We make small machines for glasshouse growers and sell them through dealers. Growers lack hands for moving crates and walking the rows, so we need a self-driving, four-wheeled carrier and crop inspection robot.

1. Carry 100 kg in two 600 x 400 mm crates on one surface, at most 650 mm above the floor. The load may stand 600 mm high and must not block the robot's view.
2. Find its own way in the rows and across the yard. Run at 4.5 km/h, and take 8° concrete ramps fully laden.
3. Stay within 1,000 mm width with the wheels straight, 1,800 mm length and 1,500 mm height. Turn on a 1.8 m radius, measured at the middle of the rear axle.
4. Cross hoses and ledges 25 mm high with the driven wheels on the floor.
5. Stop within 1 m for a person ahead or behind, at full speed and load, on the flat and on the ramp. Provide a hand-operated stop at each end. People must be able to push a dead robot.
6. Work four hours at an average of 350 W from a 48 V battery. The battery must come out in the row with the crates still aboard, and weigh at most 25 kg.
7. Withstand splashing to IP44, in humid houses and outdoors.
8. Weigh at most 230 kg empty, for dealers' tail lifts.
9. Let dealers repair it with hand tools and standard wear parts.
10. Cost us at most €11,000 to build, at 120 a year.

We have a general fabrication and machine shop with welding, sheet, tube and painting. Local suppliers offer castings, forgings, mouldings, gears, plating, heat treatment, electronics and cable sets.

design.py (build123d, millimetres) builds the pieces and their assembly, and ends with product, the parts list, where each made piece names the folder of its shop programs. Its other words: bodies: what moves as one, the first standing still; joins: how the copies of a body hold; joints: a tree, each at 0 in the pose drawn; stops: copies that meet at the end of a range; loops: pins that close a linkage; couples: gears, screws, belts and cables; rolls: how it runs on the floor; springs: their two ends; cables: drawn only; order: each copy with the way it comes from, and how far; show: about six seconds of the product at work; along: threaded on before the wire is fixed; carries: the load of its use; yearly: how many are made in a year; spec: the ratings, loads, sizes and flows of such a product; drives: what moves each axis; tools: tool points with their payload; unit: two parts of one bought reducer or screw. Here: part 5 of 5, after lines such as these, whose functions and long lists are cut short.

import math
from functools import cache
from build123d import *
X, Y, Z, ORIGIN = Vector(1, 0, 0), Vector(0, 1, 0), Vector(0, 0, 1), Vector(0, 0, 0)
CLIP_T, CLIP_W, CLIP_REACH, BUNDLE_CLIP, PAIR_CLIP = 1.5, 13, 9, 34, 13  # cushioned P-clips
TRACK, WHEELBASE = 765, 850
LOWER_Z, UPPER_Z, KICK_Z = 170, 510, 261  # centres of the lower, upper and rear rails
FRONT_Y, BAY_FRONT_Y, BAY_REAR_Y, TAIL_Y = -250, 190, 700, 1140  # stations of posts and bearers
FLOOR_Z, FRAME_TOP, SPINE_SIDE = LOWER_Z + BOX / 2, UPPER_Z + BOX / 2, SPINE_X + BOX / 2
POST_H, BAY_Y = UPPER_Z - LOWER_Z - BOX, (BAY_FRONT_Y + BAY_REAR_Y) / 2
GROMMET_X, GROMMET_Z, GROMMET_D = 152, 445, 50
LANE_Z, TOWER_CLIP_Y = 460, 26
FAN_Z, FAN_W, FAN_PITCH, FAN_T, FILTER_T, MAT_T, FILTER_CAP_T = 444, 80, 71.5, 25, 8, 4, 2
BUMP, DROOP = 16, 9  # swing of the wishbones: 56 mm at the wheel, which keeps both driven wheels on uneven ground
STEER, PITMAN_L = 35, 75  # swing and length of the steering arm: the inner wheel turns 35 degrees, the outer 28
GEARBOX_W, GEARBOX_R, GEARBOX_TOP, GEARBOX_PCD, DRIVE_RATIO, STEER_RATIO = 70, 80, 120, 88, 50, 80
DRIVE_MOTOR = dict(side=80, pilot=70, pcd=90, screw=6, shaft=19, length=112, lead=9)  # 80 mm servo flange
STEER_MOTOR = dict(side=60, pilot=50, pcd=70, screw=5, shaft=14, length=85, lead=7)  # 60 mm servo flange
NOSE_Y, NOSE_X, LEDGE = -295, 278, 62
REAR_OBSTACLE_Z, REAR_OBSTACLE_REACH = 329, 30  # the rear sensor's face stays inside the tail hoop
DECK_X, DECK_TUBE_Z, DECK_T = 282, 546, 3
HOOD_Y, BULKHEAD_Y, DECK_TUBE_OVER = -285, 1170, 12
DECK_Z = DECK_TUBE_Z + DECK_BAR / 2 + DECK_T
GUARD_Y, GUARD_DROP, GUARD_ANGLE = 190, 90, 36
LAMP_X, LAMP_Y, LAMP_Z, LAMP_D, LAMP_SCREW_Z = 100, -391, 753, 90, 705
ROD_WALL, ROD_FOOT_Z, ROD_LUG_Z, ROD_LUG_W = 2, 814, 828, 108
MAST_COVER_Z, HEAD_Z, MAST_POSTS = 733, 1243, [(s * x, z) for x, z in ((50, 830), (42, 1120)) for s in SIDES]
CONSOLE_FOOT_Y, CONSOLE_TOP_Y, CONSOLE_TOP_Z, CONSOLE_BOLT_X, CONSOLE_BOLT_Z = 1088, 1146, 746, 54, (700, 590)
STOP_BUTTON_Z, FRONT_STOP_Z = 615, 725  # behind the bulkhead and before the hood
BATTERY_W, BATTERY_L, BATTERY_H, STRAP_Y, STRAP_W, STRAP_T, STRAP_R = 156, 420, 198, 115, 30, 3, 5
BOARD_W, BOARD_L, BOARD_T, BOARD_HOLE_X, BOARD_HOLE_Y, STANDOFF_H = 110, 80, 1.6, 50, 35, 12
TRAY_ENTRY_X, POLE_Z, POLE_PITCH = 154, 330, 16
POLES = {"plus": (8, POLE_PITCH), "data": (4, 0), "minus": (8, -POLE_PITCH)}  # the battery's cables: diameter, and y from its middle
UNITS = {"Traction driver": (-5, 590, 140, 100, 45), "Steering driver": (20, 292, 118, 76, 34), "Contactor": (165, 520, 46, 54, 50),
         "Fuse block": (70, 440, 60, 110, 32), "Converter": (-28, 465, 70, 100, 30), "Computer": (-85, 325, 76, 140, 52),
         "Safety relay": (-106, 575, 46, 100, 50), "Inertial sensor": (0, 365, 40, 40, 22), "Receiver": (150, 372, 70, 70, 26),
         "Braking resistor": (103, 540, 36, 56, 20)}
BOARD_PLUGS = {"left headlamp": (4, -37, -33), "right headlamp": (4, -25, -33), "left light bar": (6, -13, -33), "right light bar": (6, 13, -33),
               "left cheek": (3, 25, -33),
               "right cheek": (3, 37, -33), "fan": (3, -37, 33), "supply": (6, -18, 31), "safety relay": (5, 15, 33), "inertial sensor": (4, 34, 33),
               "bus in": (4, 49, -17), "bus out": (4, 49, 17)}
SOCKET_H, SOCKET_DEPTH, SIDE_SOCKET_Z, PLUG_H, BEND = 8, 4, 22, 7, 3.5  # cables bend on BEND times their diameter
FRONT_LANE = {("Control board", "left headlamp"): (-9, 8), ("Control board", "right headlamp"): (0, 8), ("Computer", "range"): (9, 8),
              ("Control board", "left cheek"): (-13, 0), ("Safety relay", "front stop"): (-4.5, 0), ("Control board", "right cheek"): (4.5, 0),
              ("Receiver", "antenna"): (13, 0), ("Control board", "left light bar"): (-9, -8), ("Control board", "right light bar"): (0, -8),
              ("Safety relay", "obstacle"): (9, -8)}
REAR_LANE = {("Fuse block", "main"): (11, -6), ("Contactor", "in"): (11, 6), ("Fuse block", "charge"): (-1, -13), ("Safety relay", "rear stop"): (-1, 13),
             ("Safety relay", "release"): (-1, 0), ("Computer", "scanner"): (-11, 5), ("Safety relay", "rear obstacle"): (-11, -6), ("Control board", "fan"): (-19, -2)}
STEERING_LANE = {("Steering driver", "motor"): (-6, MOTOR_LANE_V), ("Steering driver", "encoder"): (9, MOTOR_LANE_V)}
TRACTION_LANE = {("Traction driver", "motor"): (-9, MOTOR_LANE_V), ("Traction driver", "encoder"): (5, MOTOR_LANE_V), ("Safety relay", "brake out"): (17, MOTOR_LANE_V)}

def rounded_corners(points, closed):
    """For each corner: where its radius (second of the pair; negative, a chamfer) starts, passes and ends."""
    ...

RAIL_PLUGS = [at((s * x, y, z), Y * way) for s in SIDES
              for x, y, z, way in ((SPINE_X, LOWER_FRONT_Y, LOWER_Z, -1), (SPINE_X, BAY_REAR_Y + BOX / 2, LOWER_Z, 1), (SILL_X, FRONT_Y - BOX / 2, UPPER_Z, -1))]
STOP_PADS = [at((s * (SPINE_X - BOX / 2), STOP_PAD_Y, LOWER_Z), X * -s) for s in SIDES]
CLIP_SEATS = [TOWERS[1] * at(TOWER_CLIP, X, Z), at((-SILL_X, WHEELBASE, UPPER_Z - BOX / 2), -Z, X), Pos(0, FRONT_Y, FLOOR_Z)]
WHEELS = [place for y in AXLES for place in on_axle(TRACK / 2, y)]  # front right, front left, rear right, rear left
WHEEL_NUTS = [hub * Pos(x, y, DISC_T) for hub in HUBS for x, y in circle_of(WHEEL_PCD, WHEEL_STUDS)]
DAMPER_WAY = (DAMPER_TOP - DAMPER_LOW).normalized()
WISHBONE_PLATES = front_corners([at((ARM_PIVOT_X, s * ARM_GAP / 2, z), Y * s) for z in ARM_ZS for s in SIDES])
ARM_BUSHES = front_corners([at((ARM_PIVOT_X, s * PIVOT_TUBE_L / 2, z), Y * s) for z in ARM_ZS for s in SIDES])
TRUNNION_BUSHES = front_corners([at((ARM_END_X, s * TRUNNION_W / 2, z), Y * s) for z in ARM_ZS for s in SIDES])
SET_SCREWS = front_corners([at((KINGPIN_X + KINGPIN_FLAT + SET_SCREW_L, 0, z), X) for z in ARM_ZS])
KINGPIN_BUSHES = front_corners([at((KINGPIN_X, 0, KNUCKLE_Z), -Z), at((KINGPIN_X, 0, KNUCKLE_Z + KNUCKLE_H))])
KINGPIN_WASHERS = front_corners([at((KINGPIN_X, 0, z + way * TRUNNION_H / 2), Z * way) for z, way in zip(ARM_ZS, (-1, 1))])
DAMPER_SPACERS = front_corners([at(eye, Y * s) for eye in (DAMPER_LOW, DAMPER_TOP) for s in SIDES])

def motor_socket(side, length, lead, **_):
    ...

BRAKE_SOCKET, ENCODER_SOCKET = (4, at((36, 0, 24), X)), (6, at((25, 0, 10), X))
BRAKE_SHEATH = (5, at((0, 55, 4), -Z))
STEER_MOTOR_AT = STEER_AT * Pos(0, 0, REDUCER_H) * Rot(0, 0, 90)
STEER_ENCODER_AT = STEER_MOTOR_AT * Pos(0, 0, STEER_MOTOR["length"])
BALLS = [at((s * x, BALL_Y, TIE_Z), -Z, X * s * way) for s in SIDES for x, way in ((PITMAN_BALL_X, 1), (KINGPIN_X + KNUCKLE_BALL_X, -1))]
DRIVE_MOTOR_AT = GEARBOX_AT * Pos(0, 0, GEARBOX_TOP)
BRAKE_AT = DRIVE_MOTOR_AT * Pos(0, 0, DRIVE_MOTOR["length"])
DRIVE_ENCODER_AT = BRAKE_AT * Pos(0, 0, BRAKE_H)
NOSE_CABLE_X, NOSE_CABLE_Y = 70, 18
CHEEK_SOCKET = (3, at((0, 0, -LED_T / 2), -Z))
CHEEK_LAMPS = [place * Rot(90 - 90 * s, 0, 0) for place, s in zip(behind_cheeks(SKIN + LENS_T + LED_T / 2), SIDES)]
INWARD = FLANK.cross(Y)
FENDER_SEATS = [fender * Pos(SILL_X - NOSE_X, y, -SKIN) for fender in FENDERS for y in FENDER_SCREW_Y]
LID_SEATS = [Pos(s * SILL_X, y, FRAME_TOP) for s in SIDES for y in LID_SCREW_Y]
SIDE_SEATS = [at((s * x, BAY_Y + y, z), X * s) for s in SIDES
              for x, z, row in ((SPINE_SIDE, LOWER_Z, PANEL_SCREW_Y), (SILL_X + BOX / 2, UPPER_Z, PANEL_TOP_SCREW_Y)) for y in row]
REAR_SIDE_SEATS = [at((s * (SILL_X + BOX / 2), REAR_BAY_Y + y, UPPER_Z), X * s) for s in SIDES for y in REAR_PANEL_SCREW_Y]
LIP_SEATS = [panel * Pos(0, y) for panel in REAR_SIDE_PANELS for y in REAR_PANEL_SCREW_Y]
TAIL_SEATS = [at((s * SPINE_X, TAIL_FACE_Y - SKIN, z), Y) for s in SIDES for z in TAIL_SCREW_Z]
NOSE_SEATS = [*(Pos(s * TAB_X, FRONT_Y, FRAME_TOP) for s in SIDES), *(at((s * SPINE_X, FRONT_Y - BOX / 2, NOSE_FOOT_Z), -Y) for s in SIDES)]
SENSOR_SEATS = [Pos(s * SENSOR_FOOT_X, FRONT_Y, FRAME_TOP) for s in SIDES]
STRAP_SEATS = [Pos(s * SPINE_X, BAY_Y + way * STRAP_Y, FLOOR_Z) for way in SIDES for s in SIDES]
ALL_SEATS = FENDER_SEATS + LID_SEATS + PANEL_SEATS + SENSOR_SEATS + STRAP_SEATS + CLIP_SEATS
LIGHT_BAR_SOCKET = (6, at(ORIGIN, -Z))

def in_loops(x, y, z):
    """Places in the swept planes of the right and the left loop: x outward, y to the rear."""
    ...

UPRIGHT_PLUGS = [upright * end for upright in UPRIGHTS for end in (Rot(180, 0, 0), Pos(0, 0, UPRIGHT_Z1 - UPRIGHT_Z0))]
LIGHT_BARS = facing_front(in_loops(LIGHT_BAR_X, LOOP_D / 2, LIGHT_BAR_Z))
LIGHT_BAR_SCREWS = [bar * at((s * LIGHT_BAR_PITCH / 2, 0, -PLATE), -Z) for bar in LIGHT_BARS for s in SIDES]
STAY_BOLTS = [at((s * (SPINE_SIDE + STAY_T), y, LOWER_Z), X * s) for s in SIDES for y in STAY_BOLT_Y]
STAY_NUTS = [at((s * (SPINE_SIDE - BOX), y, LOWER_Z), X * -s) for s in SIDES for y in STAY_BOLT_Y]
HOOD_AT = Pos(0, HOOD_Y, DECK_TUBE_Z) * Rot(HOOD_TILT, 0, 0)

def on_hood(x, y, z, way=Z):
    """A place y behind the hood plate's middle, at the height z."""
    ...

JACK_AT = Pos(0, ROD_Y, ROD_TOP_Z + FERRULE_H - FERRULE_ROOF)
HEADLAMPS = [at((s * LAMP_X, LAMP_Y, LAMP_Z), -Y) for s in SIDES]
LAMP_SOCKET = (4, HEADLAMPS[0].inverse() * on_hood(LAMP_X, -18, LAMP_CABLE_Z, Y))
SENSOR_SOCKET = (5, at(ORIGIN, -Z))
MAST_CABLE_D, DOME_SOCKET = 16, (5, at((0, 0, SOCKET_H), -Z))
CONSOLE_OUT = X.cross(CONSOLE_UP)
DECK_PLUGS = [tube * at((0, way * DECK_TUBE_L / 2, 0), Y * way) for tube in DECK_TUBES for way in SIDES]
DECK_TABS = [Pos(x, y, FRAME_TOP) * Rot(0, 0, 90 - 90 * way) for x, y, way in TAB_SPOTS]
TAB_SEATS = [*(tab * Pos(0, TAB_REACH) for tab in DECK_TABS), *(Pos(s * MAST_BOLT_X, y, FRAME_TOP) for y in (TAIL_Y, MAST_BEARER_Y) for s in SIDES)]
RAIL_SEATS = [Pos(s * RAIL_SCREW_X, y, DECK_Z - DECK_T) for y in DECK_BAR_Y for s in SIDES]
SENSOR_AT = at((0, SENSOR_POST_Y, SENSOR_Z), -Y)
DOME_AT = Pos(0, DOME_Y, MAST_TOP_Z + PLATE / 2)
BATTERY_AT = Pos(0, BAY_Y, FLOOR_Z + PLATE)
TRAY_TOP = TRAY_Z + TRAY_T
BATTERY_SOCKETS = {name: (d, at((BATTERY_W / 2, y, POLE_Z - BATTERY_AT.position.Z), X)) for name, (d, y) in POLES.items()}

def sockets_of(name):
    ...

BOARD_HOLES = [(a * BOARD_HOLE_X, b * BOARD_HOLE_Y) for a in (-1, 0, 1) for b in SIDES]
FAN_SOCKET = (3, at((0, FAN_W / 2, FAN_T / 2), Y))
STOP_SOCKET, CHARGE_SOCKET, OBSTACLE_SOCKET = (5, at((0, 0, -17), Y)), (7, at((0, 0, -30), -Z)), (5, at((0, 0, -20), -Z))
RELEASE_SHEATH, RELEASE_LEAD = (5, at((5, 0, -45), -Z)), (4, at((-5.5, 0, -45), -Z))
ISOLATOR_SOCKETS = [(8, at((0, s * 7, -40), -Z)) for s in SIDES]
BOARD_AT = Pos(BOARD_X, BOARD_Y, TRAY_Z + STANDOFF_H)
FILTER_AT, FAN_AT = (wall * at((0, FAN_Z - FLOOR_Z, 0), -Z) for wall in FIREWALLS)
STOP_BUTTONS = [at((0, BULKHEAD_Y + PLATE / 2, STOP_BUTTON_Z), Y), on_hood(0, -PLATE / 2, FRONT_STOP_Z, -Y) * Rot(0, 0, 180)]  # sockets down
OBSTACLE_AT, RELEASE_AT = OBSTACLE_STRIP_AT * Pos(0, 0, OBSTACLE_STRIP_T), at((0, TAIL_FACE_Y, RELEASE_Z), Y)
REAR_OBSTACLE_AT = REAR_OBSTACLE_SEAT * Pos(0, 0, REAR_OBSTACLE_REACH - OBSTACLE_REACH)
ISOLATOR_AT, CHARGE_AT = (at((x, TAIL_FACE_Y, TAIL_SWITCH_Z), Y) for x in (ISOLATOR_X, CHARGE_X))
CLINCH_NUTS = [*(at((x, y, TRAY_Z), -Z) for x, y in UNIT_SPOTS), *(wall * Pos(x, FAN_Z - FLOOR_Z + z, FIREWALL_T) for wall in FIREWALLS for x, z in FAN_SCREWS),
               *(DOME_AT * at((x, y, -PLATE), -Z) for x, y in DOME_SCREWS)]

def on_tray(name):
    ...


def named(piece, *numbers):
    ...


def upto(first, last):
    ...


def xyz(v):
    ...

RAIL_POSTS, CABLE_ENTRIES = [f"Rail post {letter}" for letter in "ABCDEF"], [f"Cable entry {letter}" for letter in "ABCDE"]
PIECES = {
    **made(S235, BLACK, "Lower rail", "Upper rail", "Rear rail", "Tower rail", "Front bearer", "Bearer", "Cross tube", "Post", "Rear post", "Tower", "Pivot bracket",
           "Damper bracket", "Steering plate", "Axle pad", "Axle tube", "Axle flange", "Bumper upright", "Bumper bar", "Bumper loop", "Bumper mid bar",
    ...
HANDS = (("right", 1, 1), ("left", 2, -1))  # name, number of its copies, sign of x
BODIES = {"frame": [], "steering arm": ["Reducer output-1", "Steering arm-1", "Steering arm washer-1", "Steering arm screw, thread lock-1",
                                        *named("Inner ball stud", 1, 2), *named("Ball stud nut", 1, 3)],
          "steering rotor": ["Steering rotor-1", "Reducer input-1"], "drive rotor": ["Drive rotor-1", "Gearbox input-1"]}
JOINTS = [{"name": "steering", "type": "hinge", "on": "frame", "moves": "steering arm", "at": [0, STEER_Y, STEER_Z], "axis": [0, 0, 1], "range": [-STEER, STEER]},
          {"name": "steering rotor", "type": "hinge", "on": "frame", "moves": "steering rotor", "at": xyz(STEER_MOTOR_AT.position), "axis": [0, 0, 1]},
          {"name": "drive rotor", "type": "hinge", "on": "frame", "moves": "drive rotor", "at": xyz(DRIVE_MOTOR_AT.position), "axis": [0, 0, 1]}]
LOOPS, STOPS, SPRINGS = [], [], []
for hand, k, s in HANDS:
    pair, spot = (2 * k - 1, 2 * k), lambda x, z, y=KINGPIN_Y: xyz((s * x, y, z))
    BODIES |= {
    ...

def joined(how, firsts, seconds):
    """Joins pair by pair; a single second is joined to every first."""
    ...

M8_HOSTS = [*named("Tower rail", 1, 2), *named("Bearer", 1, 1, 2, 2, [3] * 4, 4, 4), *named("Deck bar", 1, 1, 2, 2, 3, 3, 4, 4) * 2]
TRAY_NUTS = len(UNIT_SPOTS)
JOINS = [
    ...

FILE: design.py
    *joined("crimp", named("Rivet nut M8", upto(1, len(M8_HOSTS))), M8_HOSTS),
    *joined("press", named("Clinch nut", upto(1, len(CLINCH_NUTS))), [*["Tray-1"] * TRAY_NUTS, *named("Firewall", [1] * 4, [2] * 4), *["Mast back-1"] * 4]),
    *joined("press", named("Standoff", upto(1, len(BOARD_HOLES))), ["Tray-1"]),
    *joined("press", named("Mount stud", upto(1, 4)), named("Tray bracket", upto(1, 4))),
    *joined("press", named("Pivot bush", upto(1, 16)), [*named("Pivot tube", 1, 1, 2, 2, 3, 3, 4, 4), *named("Trunnion", 1, 1, 2, 2, 3, 3, 4, 4)]),
    *joined("press", named("Kingpin bush", upto(1, 4)), [*named("Right knuckle", 1, 1), *named("Left knuckle", 1, 1)]),
    *joined("press", named("Bearing outer ring", upto(1, 4)), named("Front hub", 1, 2, 1, 2)),  # the rear ones slide in, between shoulder and circlip
    *joined("press", named("Spindle", 1, 2), ["Right knuckle-1", "Left knuckle-1"]),
    *joined("press", named("Hub cap", 1, 2), named("Front hub", 1, 2)),
    *joined("press", named("Lip seal", upto(1, 4)), [*named("Front hub", 1, 2), *named("Bearing housing", 1, 2)]),
    *joined("press", named("Upright plug", upto(1, 4)), named("Bumper upright", 1, 1, 2, 2)),
    *joined("press", named("Deck tube plug", upto(1, 4)), named("Deck tube", 1, 1, 2, 2)),
    *joined("press", named("Rail plug", upto(1, 6)), [f"{rail}-{k}" for k in (1, 2) for rail in ("Lower rail", "Lower rail", "Upper rail")]),
    *joined("snap", named("Circlip", 1, 2), named("Bearing housing", 1, 2)),
    *joined("snap", [f"{entry}-1" for entry in CABLE_ENTRIES], [*named("Firewall", 1, 1, 2, 2), "Tray-1"]),
    *joined("snap", [*named("Hood grommet", 1, 2), "Sensor grommet-1"], ["Hood plate-1"]),
    *joined("glue", named("Battery pad", 1, 2), named("Battery strap", 1, 2)),
    *joined("glue", named("Bay seal", upto(1, 4)), named("Side panel", 1, 1, 2, 2)),
    *joined("glue", named("Rubber foot", upto(1, 4)), ["Deck-1"]),
    ["Lid seal-1", "Bay lid-1", "glue"],
    *joined("glue", named("Cheek lens", 1, 2), ["Nose-1"]),  # on elastic tape, whose thickness isn't drawn
    *joined("glue", named("Cheek lamp", 1, 2), named("Cheek lens", 1, 2)),
    ["Ferrule-1", "Antenna rod-1", "glue"],
]


def put(names, way=None, travel=60):
    return {"put": [names] if isinstance(names, str) else names, **({"from": xyz(way), "travel": travel} if way is not None else {})}


def fit(piece, places, numbers, travel=40, sign=1):
    """Steps that bring each of these copies in along its own axis."""
    ways = {}
    for k in numbers:
        ways.setdefault(tuple(xyz(places[k - 1].z_axis.direction * sign)), []).append(f"{piece}-{k}")
    return [put(names, way, travel) for way, names in ways.items()]


def fit_all(piece, places, travel=40, sign=1):
    return fit(piece, places, upto(1, len(places)), travel, sign)


def group(name, steps):
    return {"group": name, "steps": steps}


def wishbone_steps(k):
    pair = (2 * k - 1, 2 * k)
    return [put(f"Pivot tube-{k}"), *fit("Wishbone plate", WISHBONE_PLATES, pair, 20),
            put(f"Wishbone web-{(k + 1) // 2}", -Z) if k % 2 else put(f"Strike bar-{k // 2}", Z),
            *fit("Pivot bush", ARM_BUSHES, pair, 25), put(f"Inner sleeve-{k}", Y, 90)]


def trunnion_steps(k):
    return [put(f"Trunnion-{k}"), *fit("Pivot bush", ARM_BUSHES + TRUNNION_BUSHES, (7 + 2 * k, 8 + 2 * k), 25), put(f"Outer sleeve-{k}", Y, 70)]


def bearing(k):
    return [f"Bearing inner ring-{k}", f"Bearing outer ring-{k}"]


def front_corner_steps(hand, k, s):
    out, pair = X * s, (2 * k - 1, 2 * k)
    return [
        *(group(f"wishbone {j}", wishbone_steps(j)) for j in pair), *(group(f"trunnion {j}", trunnion_steps(j)) for j in pair),
        group(f"{hand} hub", [put(f"Front hub-{k}"), put(named("Wheel stud, thread lock", upto(4 * k - 3, 4 * k)), -out), put(bearing(k), -out, 40),
                              put(f"Lip seal-{k}", -out, 20), put(f"Bearing spacer-{k}", out), put(bearing(2 + k), out, 40)]),
        group(f"{hand} king post", [
            put(f"{hand.title()} knuckle-1"), *fit("Kingpin bush", KINGPIN_BUSHES, pair, 25), put(f"Spindle-{k}", out, 70), put(f"Axle washer-{4 + k}", -out, 30),
            put(f"Axle nut-{4 + k}", -out, 30), put([f"Thrust bearing lower ring-{k}", f"Thrust bearing upper ring-{k}"], Z, 20),
            put(f"Thrust cap-{k}", Z, 20), put(f"Kingpin-{k}", Z, 110), put(f"Grease nipple-{k}", -Y, 20),
            put(f"@trunnion {pair[0]}", -Z, 40), put(f"@trunnion {pair[1]}", Z, 40), *fit("Trunnion set screw, thread lock", SET_SCREWS, pair, 15),
            *fit("Kingpin washer", KINGPIN_WASHERS, pair),
            *fit("Kingpin screw, thread lock", KINGPIN_WASHERS, pair),
            put(f"@{hand} hub", out, 90), put(f"Axle washer-{k}", out), put(f"Axle nut-{k}", out), put(f"Hub cap-{k}", out)]),
        group(f"{hand} damper", [put([f"Damper body-{k}", f"Damper rod-{k}", f"Damper spring-{k}"]),
                                 *fit("Damper spacer", DAMPER_SPACERS, upto(4 * k - 3, 4 * k), 20)]),
        put(f"@wishbone {pair[1]}", out), put(f"@{hand} damper", (-s * DAMPER_WAY.X, 0, -DAMPER_WAY.Z), 290), put(f"@wishbone {pair[0]}", -Z),
        put(named("Inner pivot bolt", pair), -Y, 110), put(named("Pivot nut", pair), Y, 20), put(named("Pivot bolt", 3 + 2 * k, 4 + 2 * k), -Y, 90),
        put(named("Pivot nut", 7 + 2 * k, 8 + 2 * k), Y, 20),
        put(f"@{hand} king post", out), put(named("Pivot bolt", pair), -Y, 90), put(named("Pivot nut", 3 + 2 * k, 4 + 2 * k), Y, 20)]


def tie_rod_steps(hand, k, s):
    ends = (("Inner", X * -s), ("Outer", X * s))
    return group(f"{hand} tie rod", [put(f"Tie rod-{k}"), *(put(f"{end} locknut-{k}", way) for end, way in ends),
                                     *(put([f"{end} ball socket-{k}", f"{end} ball stud-{k}"], way) for end, way in ends)])


def half_axle_steps(hand, k, s):
    out = X * s
    return [put(f"@{hand} axle tube", out), put(named("Flange screw, thread lock", upto(4 * k - 3, 4 * k)), out, 25), put(f"Half shaft-{k}", out, 360),
            put(bearing(4 + k), out, 120),
            put(f"Circlip-{k}", out, 110), put(f"Bearing spacer-{2 + k}", out, 110), put(f"Lip seal-{2 + k}", out, 100), put(f"Hub key-{k}", Z, 20),
            put(f"@{hand} rear hub", out, 90), put(f"Axle washer-{2 + k}", out), put(f"Axle nut-{2 + k}", out)]


def rail_steps(hand, k, s):
    return group(f"{hand} rail", [put(f"Rail bottom-{k}"), put([f"{post}-{k}" for post in RAIL_POSTS], Z), put(f"Rail top-{k}", Z), put(f"Lashing pin-{k}", Z),
                                  put(named("Rail foot", upto(4 * k - 3, 4 * k)), X * -s)])


HOOD_BACK = HOOD_AT.y_axis.direction
ON_FRAME, ON_RAILS = len(TAB_SEATS), len(TAB_SEATS + RAIL_SEATS)  # the last M8 rivet nut and screw in the frame, and under the rails
HEADLAMP_PARTS = ("Headlamp", "Headlamp lens", "Headlamp bolt")
FILTER_PARTS = ("Air filter", "Filter mat", "Filter cap")


def first_of(seats):
    return next(k for k, seat in enumerate(ALL_SEATS, 1) if seat is seats[0])


def panel_screws(seats, travel=20):
    return fit("Panel screw, thread lock", ALL_SEATS, range(first_of(seats), first_of(seats) + len(seats)), travel)


ORDER = [
    # the frame
    put("Lower rail-1"), put(named("Cross tube", 1, 2, 3), -X), put("Lower rail-2", -X), put([*named("Post", upto(1, 6)), *named("Tower", 1, 2)], Z),
    *fit_all("Steering stop", STOP_PADS, 20), put("Steering plate-1", -Y, 120),
    put(named("Rear rail", 1, 2), Y), put("Cross tube-4", Y), put(named("Rear post", 1, 2), Z), put(named("Axle pad", 1, 2), -Z),
    put(["Front bearer-1", *named("Bearer", upto(1, 4))], Z),
    *({"put": [f"Firewall-{k}"], "path": [[0, 20 * way, 0], [0, 0, 360]]} for k, way in ((1, 1), (2, -1))),
    put(named("Tower rail", 1, 2), Z), put("Upper rail-1", X), put("Upper rail-2", -X), put(named("Buffer post", 1, 2), -Z),
    put(named("Coaming", 1, 2), Z), put(named("Tray bracket", upto(1, 4)), -Z, 40), put("Tail hoop-1", -Z), put("Obstacle sensor strip-1", -Y),
    *(put([*named("Pivot bracket", 2 * k - 1, 2 * k), f"Damper bracket-{k}"], X * s) for _, k, s in HANDS),
    *fit_all("Crush tube", STAY_NUTS, 45, -1), *fit_all("Rivet nut M6", ALL_SEATS, 20), *fit_all("Rivet nut M8", TAB_SEATS, 20),
    *fit("Clinch nut", CLINCH_NUTS, upto(TRAY_NUTS + 1, TRAY_NUTS + 8), 10), *fit_all("Rail plug", RAIL_PLUGS, 15), put(named("Mount stud", upto(1, 4)), -Z, 12),
    put([f"{entry}-1" for entry in CABLE_ENTRIES[:4]], -Y, 12), put([f"{part}-1" for part in FILTER_PARTS], -Y), put(named("Filter screw, nylon patch", upto(1, 4)), -Y),
    put("Fan-1", Y), put([f"{part}-2" for part in FILTER_PARTS], Y), put(named("Fan screw, nylon patch", upto(1, 4)), Y),
    put(["Obstacle sensor-1", "Obstacle sensor nut-1"], -Y), put("Obstacle sensor nut-2", Y, 35),
    # the rear axle
    *(step for hand, k, s in HANDS for step in (
        group(f"{hand} axle tube", [put(f"Axle tube-{k}"), put(f"Axle flange-{k}", X * -s), put(f"Bearing housing-{k}", X * s),
                                    put(named("Axle saddle", 2 * k - 1, 2 * k), Z), put(f"Axle pad-{2 + k}", Z)]),
        group(f"{hand} rear hub", [put(f"Rear hub-{k}"), put(named("Wheel stud, thread lock", upto(5 + 4 * k, 8 + 4 * k)), X * -s)]))),
    group("rear axle", [put(["Gearbox case-1", "Gearbox input-1", *named("Gearbox output", 1, 2)]), *(step for hand in HANDS for step in half_axle_steps(*hand)),
                        put(["Drive stator-1", "Drive rotor-1", "Drive brake-1", "Drive encoder-1"], Z), put(named("Drive motor screw, thread lock", upto(1, 4)), Z, 25)]),
    put("@rear axle", -Z, 360), put(named("Axle bolt", upto(1, 8)), -Z), put(named("Axle bolt nut", upto(1, 8)), Z, 20),
    # steering and front suspension
    put(named("Buffer", 1, 2), -Z, 65), put(["Reducer case-1", "Reducer output-1", "Reducer input-1"], Z, 320),
    put(named("Reducer screw, thread lock", upto(1, 4)), Z, 20), put(["Steering stator-1", "Steering rotor-1", "Steering encoder-1"], Z, 200),
    put(named("Steering motor screw, thread lock", upto(1, 4)), Z, 25),
    put("Steering arm-1", -Z, 120), put("Steering arm washer-1", -Z), put("Steering arm screw, thread lock-1", -Z),
    *(step for hand in HANDS for step in front_corner_steps(*hand)),
    *(tie_rod_steps(*hand) for hand in HANDS), *({"put": [f"@{hand} tie rod"], "path": [[0, 0, 40], [s * 420, 0, 0]]} for hand, _, s in HANDS),
    *fit_all("Ball stud nut", BALLS, 15), *fit_all("Harness clip", CLIP_SEATS[:2]), put("Cable clip-1", Z), *panel_screws(CLIP_SEATS),
    # the black body
    *(put(f"Rear side panel-{k}", X * s) for _, k, s in HANDS), *panel_screws(REAR_SIDE_SEATS), *panel_screws(LIP_SEATS, 260),
    group("tail", [put("Tail panel-1"), put(["Isolator-1", "Charge socket-1", "Brake release-1"], Y), put(["Isolator nut-1", "Charge socket nut-1", "Brake release nut-1"], -Y),
                   put(["Obstacle sensor-2", "Obstacle sensor nut-3"], Y, 80), put("Obstacle sensor nut-4", -Y, 80)]),
    put("@tail", Y, 80), *panel_screws(TAIL_SEATS), put(named("Fender", upto(1, 4)), Z, 160), *panel_screws(FENDER_SEATS),
    group("nose", [put("Nose-1"), put(named("Cheek lens", 1, 2), Y, 20), put(named("Cheek lamp", 1, 2), Y, 20)]), put("@nose", -Y, 200), *panel_screws(NOSE_SEATS),
    put("Sensor post-1", Z), *panel_screws(SENSOR_SEATS), put(["Range sensor-1", "Sensor window-1", *named("Sensor lid screw", 1, 2)], -Y),
    put(named("Sensor screw, thread lock", upto(1, 4)), -Y, 20),
    # the orange top frame
    group("mast", [put("Mast back-1"), put(named("Cover post", upto(5, 8)), -Y), put(named("Clinch nut", upto(TRAY_NUTS + 9, TRAY_NUTS + 12)), -Z, 10),
                   put("Mast head-1", -Z, 30)]),
    group("bulkhead", [put("Rear hoop-1"), put("Bulkhead plate-1", Y), put("Mast hoop-1", Z), put("@mast", (0, 1, 1), 200), put(named("Mast rib", 1, 2), -Y),
                       put(named("Mast foot", 1, 2), -Z), put(named("Cover post", upto(9, 12)), CONSOLE_OUT)]),
    group("top frame", [
        put("Deck tube-1"), put([*named("Deck bar", upto(1, 4)), "Front hoop-1"], -X), put("@bulkhead", -X, 600), put("Deck tube-2", -X),
        put(named("Deck tab", upto(1, 8)), -Z),
        *(put(named("Side guard", k, 2 + k), (s * math.sin(math.radians(GUARD_ANGLE)), 0, -math.cos(math.radians(GUARD_ANGLE)))) for _, k, s in HANDS),
        put("Hood plate-1", -HOOD_BACK), put(["Cross bar-1", "Lamp bar-1"], -HOOD_BACK), put([*named("Cover post", upto(1, 4)), "Rod lug-1"], HOOD_BACK),
        put("Antenna rod-1", Z, 100),
        put(named("Rivet nut M8", upto(ON_FRAME + 1, len(M8_HOSTS))), Z, 20), *fit_all("Deck tube plug", DECK_PLUGS, 15)]),
    put("@top frame", Z, 20), put(named("Deck screw, thread lock", upto(1, len(DECK_TABS))), Z, 330),
    {"put": named("Deck screw, thread lock", upto(len(DECK_TABS) + 1, ON_FRAME)), "path": [[0, 0, 270], [0, -300, 0], [0, 0, 300]]},
    *(put([f"{part}-{k}" for part in HEADLAMP_PARTS], -HOOD_BACK) for k in (1, 2)), put(named("Headlamp washer", 1, 2), HOOD_BACK, 20),
    put(named("Headlamp screw, thread lock", 1, 2), HOOD_BACK, 20), put([*named("Hood grommet", 1, 2), "Sensor grommet-1"], HOOD_BACK, 10),
    group("ferrule", [put("Ferrule-1"), put("Antenna jack-1", -Z, 40), put("Antenna jack nut-1", Z, 20)]), put("@ferrule", Z), put("Antenna-1", Z),
    put("Dome scanner-1", Z), put(named("Dome screw, nylon patch", upto(1, 4)), Z, 20), put("Stop button-1", Y), put("Stop button nut-1", -Y, 300),
    put("Stop button-2", -HOOD_BACK), put("Stop button nut-2", HOOD_BACK),
    put("Hood cover-1", HOOD_BACK), put(named("Cover screw, thread lock", upto(1, 4)), HOOD_BACK, 20),
    put("Console-1", -Y, 100), put(named("Cover screw, thread lock", upto(9, 12)), CONSOLE_OUT, 20), put("Mast cover-1", -Y),
    put(named("Cover screw, thread lock", upto(5, 8)), -Y, 20),
    *(rail_steps(*hand) for hand in HANDS), put("@right rail", Z), put("@left rail", Z),
    put(named("Deck screw, thread lock", upto(ON_FRAME + 1, ON_RAILS)), Z, 25),
    # the electronics go down between the rails, under the lid and the deck
    put(named("Rubber mount", upto(1, 4)), Z),
    group("tray", [put("Tray-1"), put(named("Clinch nut", upto(1, TRAY_NUTS)), -Z, 10), put(named("Standoff", upto(1, len(BOARD_HOLES))), -Z, 20),
                   put("Cable entry E-1", Z, 12), put([f"{name}-1" for name in UNITS], Z),
                   put(named("Unit screw, thread lock", upto(1, TRAY_NUTS)), Z, 20), put("Control board-1", Z), put(named("Board screw, thread lock", upto(1, len(BOARD_HOLES))), Z, 20)]),
    put("@tray", Z, 400), put(named("Tray nut", upto(1, 4)), Z, 20),
    group("lid", [put("Bay lid-1"), put("Deck rib-1", -Z), put("Lid seal-1", -Z)]), put("@lid", Z, 280), *panel_screws(LID_SEATS),
    group("deck", [put("Deck-1"), put(named("Rubber foot", upto(1, 4)), -Z, 10)]),
    put("@deck", Z, 280), put(named("Deck screw, thread lock", upto(ON_RAILS + 1, len(M8_HOSTS))), Z, 25),
    # the battery slides in from the right and is plugged in last; it comes out the same way, between the tyres, with only the side panels off
    put("Belly plate-1", X, 400), *(group(f"strap {k}", [put(f"Battery strap-{k}"), put(f"Battery pad-{k}", -Z, 12)]) for k in (1, 2)),
    group("battery", [put("Battery-1"), put("@strap 1", Z, 220), put("@strap 2", Z, 220)]),
    {"put": ["@battery"], "path": [[210, 0, 0], [0, -15, 0], [380, 0, 0]]},
    *({"put": named("Panel screw, thread lock", [first_of(STRAP_SEATS) + k - 1 + row for row in (0, 2)]), "path": [[0, 0, 30], [400 * s, 0, 0]]} for _, k, s in HANDS),
    *(group(f"{hand} side", [put(f"Side panel-{k}"), put(named("Bay seal", 2 * k - 1, 2 * k), (s * INWARD.X, 0, INWARD.Z), 20)]) for hand, k, s in HANDS),
    *({"put": [f"@{hand} side"], "path": [[8 * s, 0, 0], [0, 0, -140], [360 * s, 0, 0]]} for hand, _, s in HANDS), *panel_screws(SIDE_SEATS),
    # bumper and wheels
    group("bumper", [put("Bumper bar-1"), put("Bumper plate-1", Z), put("Bumper bar-2", Z), put(named("Bumper stay", 1, 2), Y),
                     *(step for (_, k, s), loop in zip(HANDS, in_loops(0, 0, 0)) for step in (
                         put(f"Bumper upright-{k}", X * s), put(f"Bumper mid bar-{k}", loop.x_axis.direction), put(f"Bumper loop-{k}", loop.x_axis.direction),
                         put(f"Light bar strip-{k}", Y))),
                     *fit_all("Upright plug", UPRIGHT_PLUGS, 15), *fit_all("Light bar", LIGHT_BARS), *fit_all("Light bar screw, nylon patch", LIGHT_BAR_SCREWS, 20)]),
    put("@bumper", -Y, 160), *fit_all("Bumper bolt", STAY_BOLTS, 70), *fit_all("Bumper nut", STAY_NUTS, 20),
    *(put([f"Tyre-{k}", f"Rim-{k}"], WHEELS[k - 1].z_axis.direction, 150) for k in upto(1, 4)), *fit_all("Wheel nut", WHEEL_NUTS, 20),
]


# ================================================================ harness
def port(place, socket):
    return socket[0], place * socket[1]


def unit_port(name, key):
    if name == "Control board":
        d, x, y = BOARD_PLUGS[key]
        return d, BOARD_AT * Pos(x, y, BOARD_T + PLUG_H - SOCKET_H + SOCKET_DEPTH)
    return port(BATTERY_AT, BATTERY_SOCKETS[key]) if name == "Battery" else port(on_tray(name), sockets_of(name)[key])


def cable(start, *way, finish="black rubber", bend=BEND):
    """From one socket to another. The first and the last corner lie on the sockets' axes: over an upright socket, so high above the tray; else so far out."""
    (first, *corners, last, end), d = way, start[0]
    along = lambda place, length: (place * Pos(0, 0, length)).position
    corner = lambda place, length: along(place, length + (TRAY_TOP - place.position.Z) * (place.z_axis.direction.Z > 0.999))
    spots = [along(start[1], SOCKET_H - SOCKET_DEPTH), corner(start[1], first), *map(Vector, corners), corner(end[1], last), along(end[1], SOCKET_H - SOCKET_DEPTH)]
    legs = [(b - a).normalized() for a, b in zip(spots, spots[1:])]
    turns = [(p, u, v) for p, u, v in zip(spots[1:], legs, legs[1:]) if u.get_angle(v) > 0.5]
    bends = rounded_corners([(spots[0], 0), *((p, bend * d) for p, _, _ in turns), (spots[-1], 0)], False)[1:-1]
    through = [(spots[0], legs[0]), *(step for bend, (_, u, v) in zip(bends, turns) for step in zip(bend, (u, (u + v).normalized(), v))), (spots[-1], legs[-1])]
    return {"d": d, "finish": finish, "through": [["frame", xyz(p), xyz(way)] for p, way in through]}


def bridge(start, end, height, *corners, **more):
    """Between two units, so high above the tray."""
    return cable(unit_port(*start), height, *level(height, corners), height, unit_port(*end), **more)


def level(height, corners):
    return [(x, y, TRAY_TOP + height) for x, y in corners]


def from_battery(pole, end, height, *corners, **more):
    """Up through the tray's entry."""
    return cable(unit_port("Battery", pole), TRAY_ENTRY_X - BATTERY_W / 2, *level(height, [(TRAY_ENTRY_X, BAY_Y + POLES[pole][1]), *corners]), height, unit_port(*end), **more)


def to_motor(source, last, end, **more):
    """From a driver's side, round one corner and through the right entry in that direction."""
    (u, _), start = (STEERING_LANE | TRACTION_LANE)[source], unit_port(*source)
    y = BAY_FRONT_Y - 50 if source in STEERING_LANE else BAY_REAR_Y + 50
    return cable(start, GROMMET_X + u - start[1].position.X, (GROMMET_X + u, y, start[1].position.Z), last, end, **more)


def through_front(source, height, inside, to, *way, **more):
    """From a socket on the tray, by the corners inside, through the left front entry and the tower's clip to y = to, and on."""
    u, v = FRONT_LANE[source]
    lane = [*((u - GROMMET_X, BAY_FRONT_Y + y, GROMMET_Z + v) for y in (70, -45)), *((u + FRONT_CLIP.X, y, v + FRONT_CLIP.Z) for y in (70, to))]
    return cable(unit_port(*source), height, *level(height, inside), *lane, *way, **more)


def through_rear(source, height, inside, to, *way, **more):
    """From a socket on the tray, by the corners inside, through the left rear entry and the rail's clip to y = to, and on."""
    u, v = REAR_LANE[source]
    lane = [*((u - GROMMET_X, BAY_REAR_Y + y, GROMMET_Z + v) for y in (-70, 30)), *((u + REAR_CLIP.X, y, v + REAR_CLIP.Z) for y in (WHEELBASE - 30, to))]
    return cable(unit_port(*source), height, *level(height, inside), *lane, *way, **more)


def through_pair_clip(side, y0, y1):
    return [(LOW_CLIP.X + side * PAIR_CLIP / 4, y, LOW_CLIP.Z) for y in (y0, y1)]


def into_hood(x):
    """Up in front of the front bearer, and through the nose's ledge."""
    return [(x, NOSE_Y + NOSE_CABLE_Y, UPPER_Z - 45), (x, NOSE_Y + NOSE_CABLE_Y, DECK_TUBE_Z + 8)]


def in_hood(x, z, y=18):
    return on_hood(x, y, z).position


RED, BUS, SIGNAL, SAFETY, MOTOR, ENCODER = "#b3261e rubber", "#6b3fa0 rubber", "#70757a rubber", "#e8c21a rubber", "#e07020 rubber", "#2e7d32 rubber"
BOARD, FUSES, TRACTION, STEERING, RELAY = "Control board", "Fuse block", "Traction driver", "Steering driver", "Safety relay"
FRONT_CLIP, REAR_CLIP, LOW_CLIP = ((seat * Pos(d / 2 + CLIP_REACH, 0, d / 2 + CLIP_T)).position for seat, d in zip(CLIP_SEATS, (BUNDLE_CLIP, BUNDLE_CLIP, PAIR_CLIP)))
FAN_U, FAN_V = REAR_LANE[BOARD, "fan"]
BRAKE_LANE_X = GROMMET_X + TRACTION_LANE[RELAY, "brake out"][0]
RISER_Y, MAST_WAY_Y, DRIP_Y = CONSOLE_FOOT_Y + 18, BULKHEAD_Y - 15, -325

# Rails
#   48 V, 60 A: battery with its own 80 A fuse > 60 A fuse > isolator > contactor > traction driver in 16 mm2, looped on to the steering driver in 2 x 6 mm2;
#   return on the minus bar. The traction driver's chopper feeds the braking resistor when the battery is full or cut off.
#   48 V, 10 A: isolator side of the contactor > 6 mm2 > 10 A fuse > converter. The charge socket reaches the battery through the 15 A fuse.
#   The charger stays outside, and neither pole is joined to the frame.
#   12 V, 10 A: converter > computer (with range sensor, scanner and receiver), and > control board (with lamps, fan, safety relay, obstacle sensors and contactor coil).
#   5 V, 0.1 A and 3.3 V, 0.1 A: regulators on the control board, for the inertial sensor and for its own chips.
# Stop circuit
#   Inputs of the safety relay, two channels each: both stop buttons, the front and the rear obstacle sensor (which it also feeds), and the brake release's switch.
#   When one opens, the relay takes both drivers' torque off on two channels, opens the contactor, and breaks both leads of the brake's coil, so that
#   the springs close the brake whatever the driver and the turning motor do. It resets only if the contactor's mirror contact has closed. The computer stays on.
#   Neither obstacle sensor is muted: each stops the robot whichever way it runs. The rear one is set to switch at 1.5 m.
# Drivers and inputs
#   Drive motor (25 A, 50 A peak) and its encoder with Hall lines: traction driver, one cable each, through the right rear entry. Brake: traction driver > safety relay > coil.
#   Steering motor (11 A, 22 A peak) and its encoder, which counts the 16 turns from lock to lock without power: steering driver, through the right front entry.
#   Headlamps, light bars, cheek lamps and fan: switched outputs of the control board. Inertial sensor: its serial input.
#   Range sensor, scanner and receiver: computer, supply and data in one cable each. Antenna: receiver, by coaxial lead.
#   CAN bus: computer > control board > steering driver > traction driver > battery.
CABLES = [
    from_battery("plus", (FUSES, "battery plus"), 66, finish=RED),
    from_battery("minus", (FUSES, "battery minus"), 64),
    through_rear((FUSES, "main"), 102, [(-75, 590), (-170, 550)], 890, 70, port(ISOLATOR_AT, ISOLATOR_SOCKETS[0]), finish=RED),
    through_rear(("Contactor", "in"), 116, [(-135, 520)], 890, 70, port(ISOLATOR_AT, ISOLATOR_SOCKETS[1]), finish=RED),
    bridge(("Contactor", "out"), (TRACTION, "plus"), 82, finish=RED),
    bridge((FUSES, "minus bar"), (TRACTION, "minus"), 78),
    bridge((TRACTION, "link"), (STEERING, "supply"), 88),
    bridge((TRACTION, "resistor"), ("Braking resistor", "lead"), 70),
    bridge(("Contactor", "tap"), (FUSES, "branch in"), 72, finish=RED),
    bridge((FUSES, "branch out"), ("Converter", "in"), 58),
    through_rear((FUSES, "charge"), 72, [(-130, 540)], 890, (-60, 1000, 405), 60, port(CHARGE_AT, CHARGE_SOCKET)),
    bridge(("Converter", "computer"), ("Computer", "supply"), 74),
    bridge(("Converter", "board"), (BOARD, "supply"), 62),

    to_motor((TRACTION, "motor"), 98, port(DRIVE_MOTOR_AT, motor_socket(**DRIVE_MOTOR)), finish=MOTOR),
    to_motor((TRACTION, "encoder"), 127, port(DRIVE_ENCODER_AT, ENCODER_SOCKET), finish=ENCODER),
    to_motor((STEERING, "motor"), 60, port(STEER_MOTOR_AT, motor_socket(**STEER_MOTOR)), finish=MOTOR),
    to_motor((STEERING, "encoder"), 52, port(STEER_ENCODER_AT, ENCODER_SOCKET), finish=ENCODER),

    through_rear((RELAY, "rear stop"), 80, [(-160, 610)], 900, (0, RISER_Y - 70, LANE_Z + 10), (0, RISER_Y, LANE_Z + 10), (0, RISER_Y, DECK_Z + 11), STOP_BUTTON_Z - DECK_Z - 11,
                 port(STOP_BUTTONS[0], STOP_SOCKET), finish=SAFETY),
    through_front((RELAY, "front stop"), 72, [(-155, 405)], -200, *into_hood(-65), in_hood(-65, 620, 22), 60, port(STOP_BUTTONS[1], STOP_SOCKET), finish=SAFETY),
    through_front((RELAY, "obstacle"), 112, [], -90, 60, port(OBSTACLE_AT, OBSTACLE_SOCKET), finish=SAFETY),
    through_rear((RELAY, "rear obstacle"), 72, [(-175, 530)], 900, (-90, 1020, REAR_OBSTACLE_Z), 60, port(REAR_OBSTACLE_AT, OBSTACLE_SOCKET), finish=SAFETY),
    through_rear((RELAY, "release"), 70, [(-140, 635)], 970, (-120, 1010, 385), 50, port(RELEASE_AT, RELEASE_LEAD), finish=SAFETY),
    bridge((RELAY, "traction"), (TRACTION, "torque off"), 68, finish=SAFETY),
    bridge((RELAY, "steering"), (STEERING, "torque off"), 82, finish=SAFETY),
    bridge((RELAY, "coil"), ("Contactor", "coil"), 92, finish=SAFETY),
    bridge((TRACTION, "brake"), (RELAY, "brake in"), 74),
    cable(unit_port(RELAY, "brake out"), 76, *level(76, [(BRAKE_LANE_X, 590)]), *level(SIDE_SOCKET_Z, [(BRAKE_LANE_X, 630), (BRAKE_LANE_X, BAY_REAR_Y + 50)]), 128,
          port(BRAKE_AT, BRAKE_SOCKET)),
    bridge((BOARD, "safety relay"), (RELAY, "board"), 80, finish=SIGNAL),
    # the Bowden cable of the brake release
    cable(port(BRAKE_AT, BRAKE_SHEATH), 54, 60, port(RELEASE_AT, RELEASE_SHEATH), bend=9),

    bridge(("Computer", "bus"), (BOARD, "bus in"), 70, finish=BUS),
    bridge((BOARD, "bus out"), (STEERING, "bus in"), 56, finish=BUS),
    bridge((STEERING, "bus out"), (TRACTION, "bus in"), 80, finish=BUS),
    from_battery("data", (TRACTION, "bus out"), 78, finish=BUS),
    bridge((BOARD, "inertial sensor"), ("Inertial sensor", "data"), 42, (-95, 460), finish=SIGNAL),
    bridge(("Computer", "receiver"), ("Receiver", "data"), 74, finish=SIGNAL),

    through_rear(("Computer", "scanner"), 86, [], 940, (-18, RISER_Y - 45, LANE_Z), (-18, RISER_Y, LANE_Z), (-18, RISER_Y, DECK_Z + 10),
                 (0, MAST_WAY_Y, CONSOLE_TOP_Z - 50), (0, MAST_WAY_Y, HEAD_Z + 16), DOME_AT.position.Z + SOCKET_H - HEAD_Z - 16, port(DOME_AT, DOME_SOCKET),
                 finish=SIGNAL),
    through_front(("Computer", "range"), 86, [], -200, *into_hood(-50), 40, port(SENSOR_AT, SENSOR_SOCKET), finish=SIGNAL),
    through_front(("Receiver", "antenna"), 56, [(-115, 245)], -200, *into_hood(-57), in_hood(-57, 640, 10), in_hood(-20, 770, 6), JACK_AT.position.Z - ROD_FOOT_Z + 14,
                  (3, JACK_AT * Rot(180, 0, 0))),
    cable(unit_port(BOARD, "fan"), 36, *((FAN_U - GROMMET_X, BAY_REAR_Y + y, GROMMET_Z + FAN_V) for y in (-70, 10)), (FAN_U - GROMMET_X, BAY_REAR_Y + 35, FAN_Z - 70),
          (-50, BAY_REAR_Y + 35, FAN_Z - 70), 30, port(FAN_AT, FAN_SOCKET)),

    through_front((BOARD, "left headlamp"), 34, [], -200, *into_hood(-73), in_hood(-LAMP_X - 18, 640), in_hood(-LAMP_X - 18, LAMP_SCREW_Z - 8), 36,
                  port(HEADLAMPS[1], LAMP_SOCKET)),
    through_front((BOARD, "right headlamp"), 80, [], -40, (FRONT_CLIP.X, -100, LANE_Z + 21), (NOSE_CABLE_X, -190, LANE_Z + 21), *into_hood(NOSE_CABLE_X),
                  in_hood(LAMP_X + 18, 640), in_hood(LAMP_X + 18, LAMP_SCREW_Z - 8), 36, port(HEADLAMPS[0], LAMP_SOCKET)),
    through_front((BOARD, "left cheek"), 30, [(-162, 390)], -130, 70, port(CHEEK_LAMPS[1], CHEEK_SOCKET)),
    through_front((BOARD, "right cheek"), 96, [], -110, (FRONT_CLIP.X + 10, -150, LANE_Z - 12), (140, -200, LANE_Z - 10), 70, port(CHEEK_LAMPS[0], CHEEK_SOCKET)),
    # this one hangs under the nose as a drip loop
    through_front((BOARD, "left light bar"), 46, [], -195, *through_pair_clip(-1, -205, DRIP_Y), (LOW_CLIP.X, DRIP_Y, 150), (-100, DRIP_Y, 120), (-146, DRIP_Y, 145),
                  (-146, DRIP_Y, 240), 48, port(LIGHT_BARS[1], LIGHT_BAR_SOCKET)),
    through_front((BOARD, "right light bar"), 50, [], -170, *through_pair_clip(1, -185, -295), (150, -300, FLOOR_Z + 30), 48, port(LIGHT_BARS[0], LIGHT_BAR_SOCKET)),
]

product = {
    "name": "Greenhouse carrier and inspection robot, four wheels",
    "yearly": 120,
    "pieces": PIECES,
    "bodies": BODIES,
    "joins": JOINS,
    "joints": JOINTS,
    "loops": LOOPS,
    "stops": STOPS,
    "springs": SPRINGS,
    "couples": [
        {"follows": "steering rotor", "drive": "steering", "ratio": STEER_RATIO, "between": ["Reducer input-1", "Reducer output-1"], "unit": True},
        {"follows": "drive rotor", "drive": "right rear wheel", "ratio": DRIVE_RATIO, "between": ["Gearbox input-1", "Gearbox output-1"], "unit": True},
        # the differential lets the rear wheels turn unequally in a bend; here they turn alike, as when it runs straight
        {"follows": "left rear wheel", "drive": "drive rotor", "ratio": 1 / DRIVE_RATIO, "between": ["Gearbox output-2", "Gearbox input-1"], "unit": True},
    ],
    "drives": [
        # one motor drives both rear wheels: their torque together is listed on the right one
        {"joint": "right rear wheel", "by": ["Drive stator-1", "Drive rotor-1"], "rated": 136, "peak": 270, "speed": 360, "brake": True},
        {"joint": "steering", "by": ["Steering stator-1", "Steering rotor-1"], "rated": 80, "peak": 160, "speed": 30},
    ],
    "rolls": {"along": [0, -1, 0], "wheels": [[f"{hand} {end} wheel", f"Tyre-{k + step}"] for end, step in (("front", 0), ("rear", 2)) for hand, k,
                                              _ in HANDS], "driven_by": "right rear wheel"},
    "tools": [{"on": "Deck-1", "at": [0, WHEELBASE / 2, DECK_Z], "payload_kg": 100}],
    "carries": [{"on": ["Deck-1"], "newtons": 1000}],
    "cables": CABLES,
    "order": ORDER,
    "show": [{"light": True, "move": {"right rear wheel": 120}, "seconds": 1.2},
             {"move": {"right rear wheel": 160, "left suspension": BUMP}, "seconds": 0.4},
             {"move": {"right rear wheel": 200, "left suspension": 0, "right suspension": BUMP}, "seconds": 0.4},
             {"move": {"right rear wheel": 240, "right suspension": 0}, "seconds": 0.4},
             {"move": {"right rear wheel": 280, "steering": STEER}, "seconds": 1},
             {"move": {"right rear wheel": 320, "steering": -STEER}, "seconds": 2},
             {"move": {"right rear wheel": 360, "steering": 0}, "seconds": 1}],
    "spec": {"size": [900, 1635, 1360], "grams": 180000,
             "volts": 48, "watts": 350, "run_hours": 4, "ip": 44, "use": "vehicle, outdoor"},
}
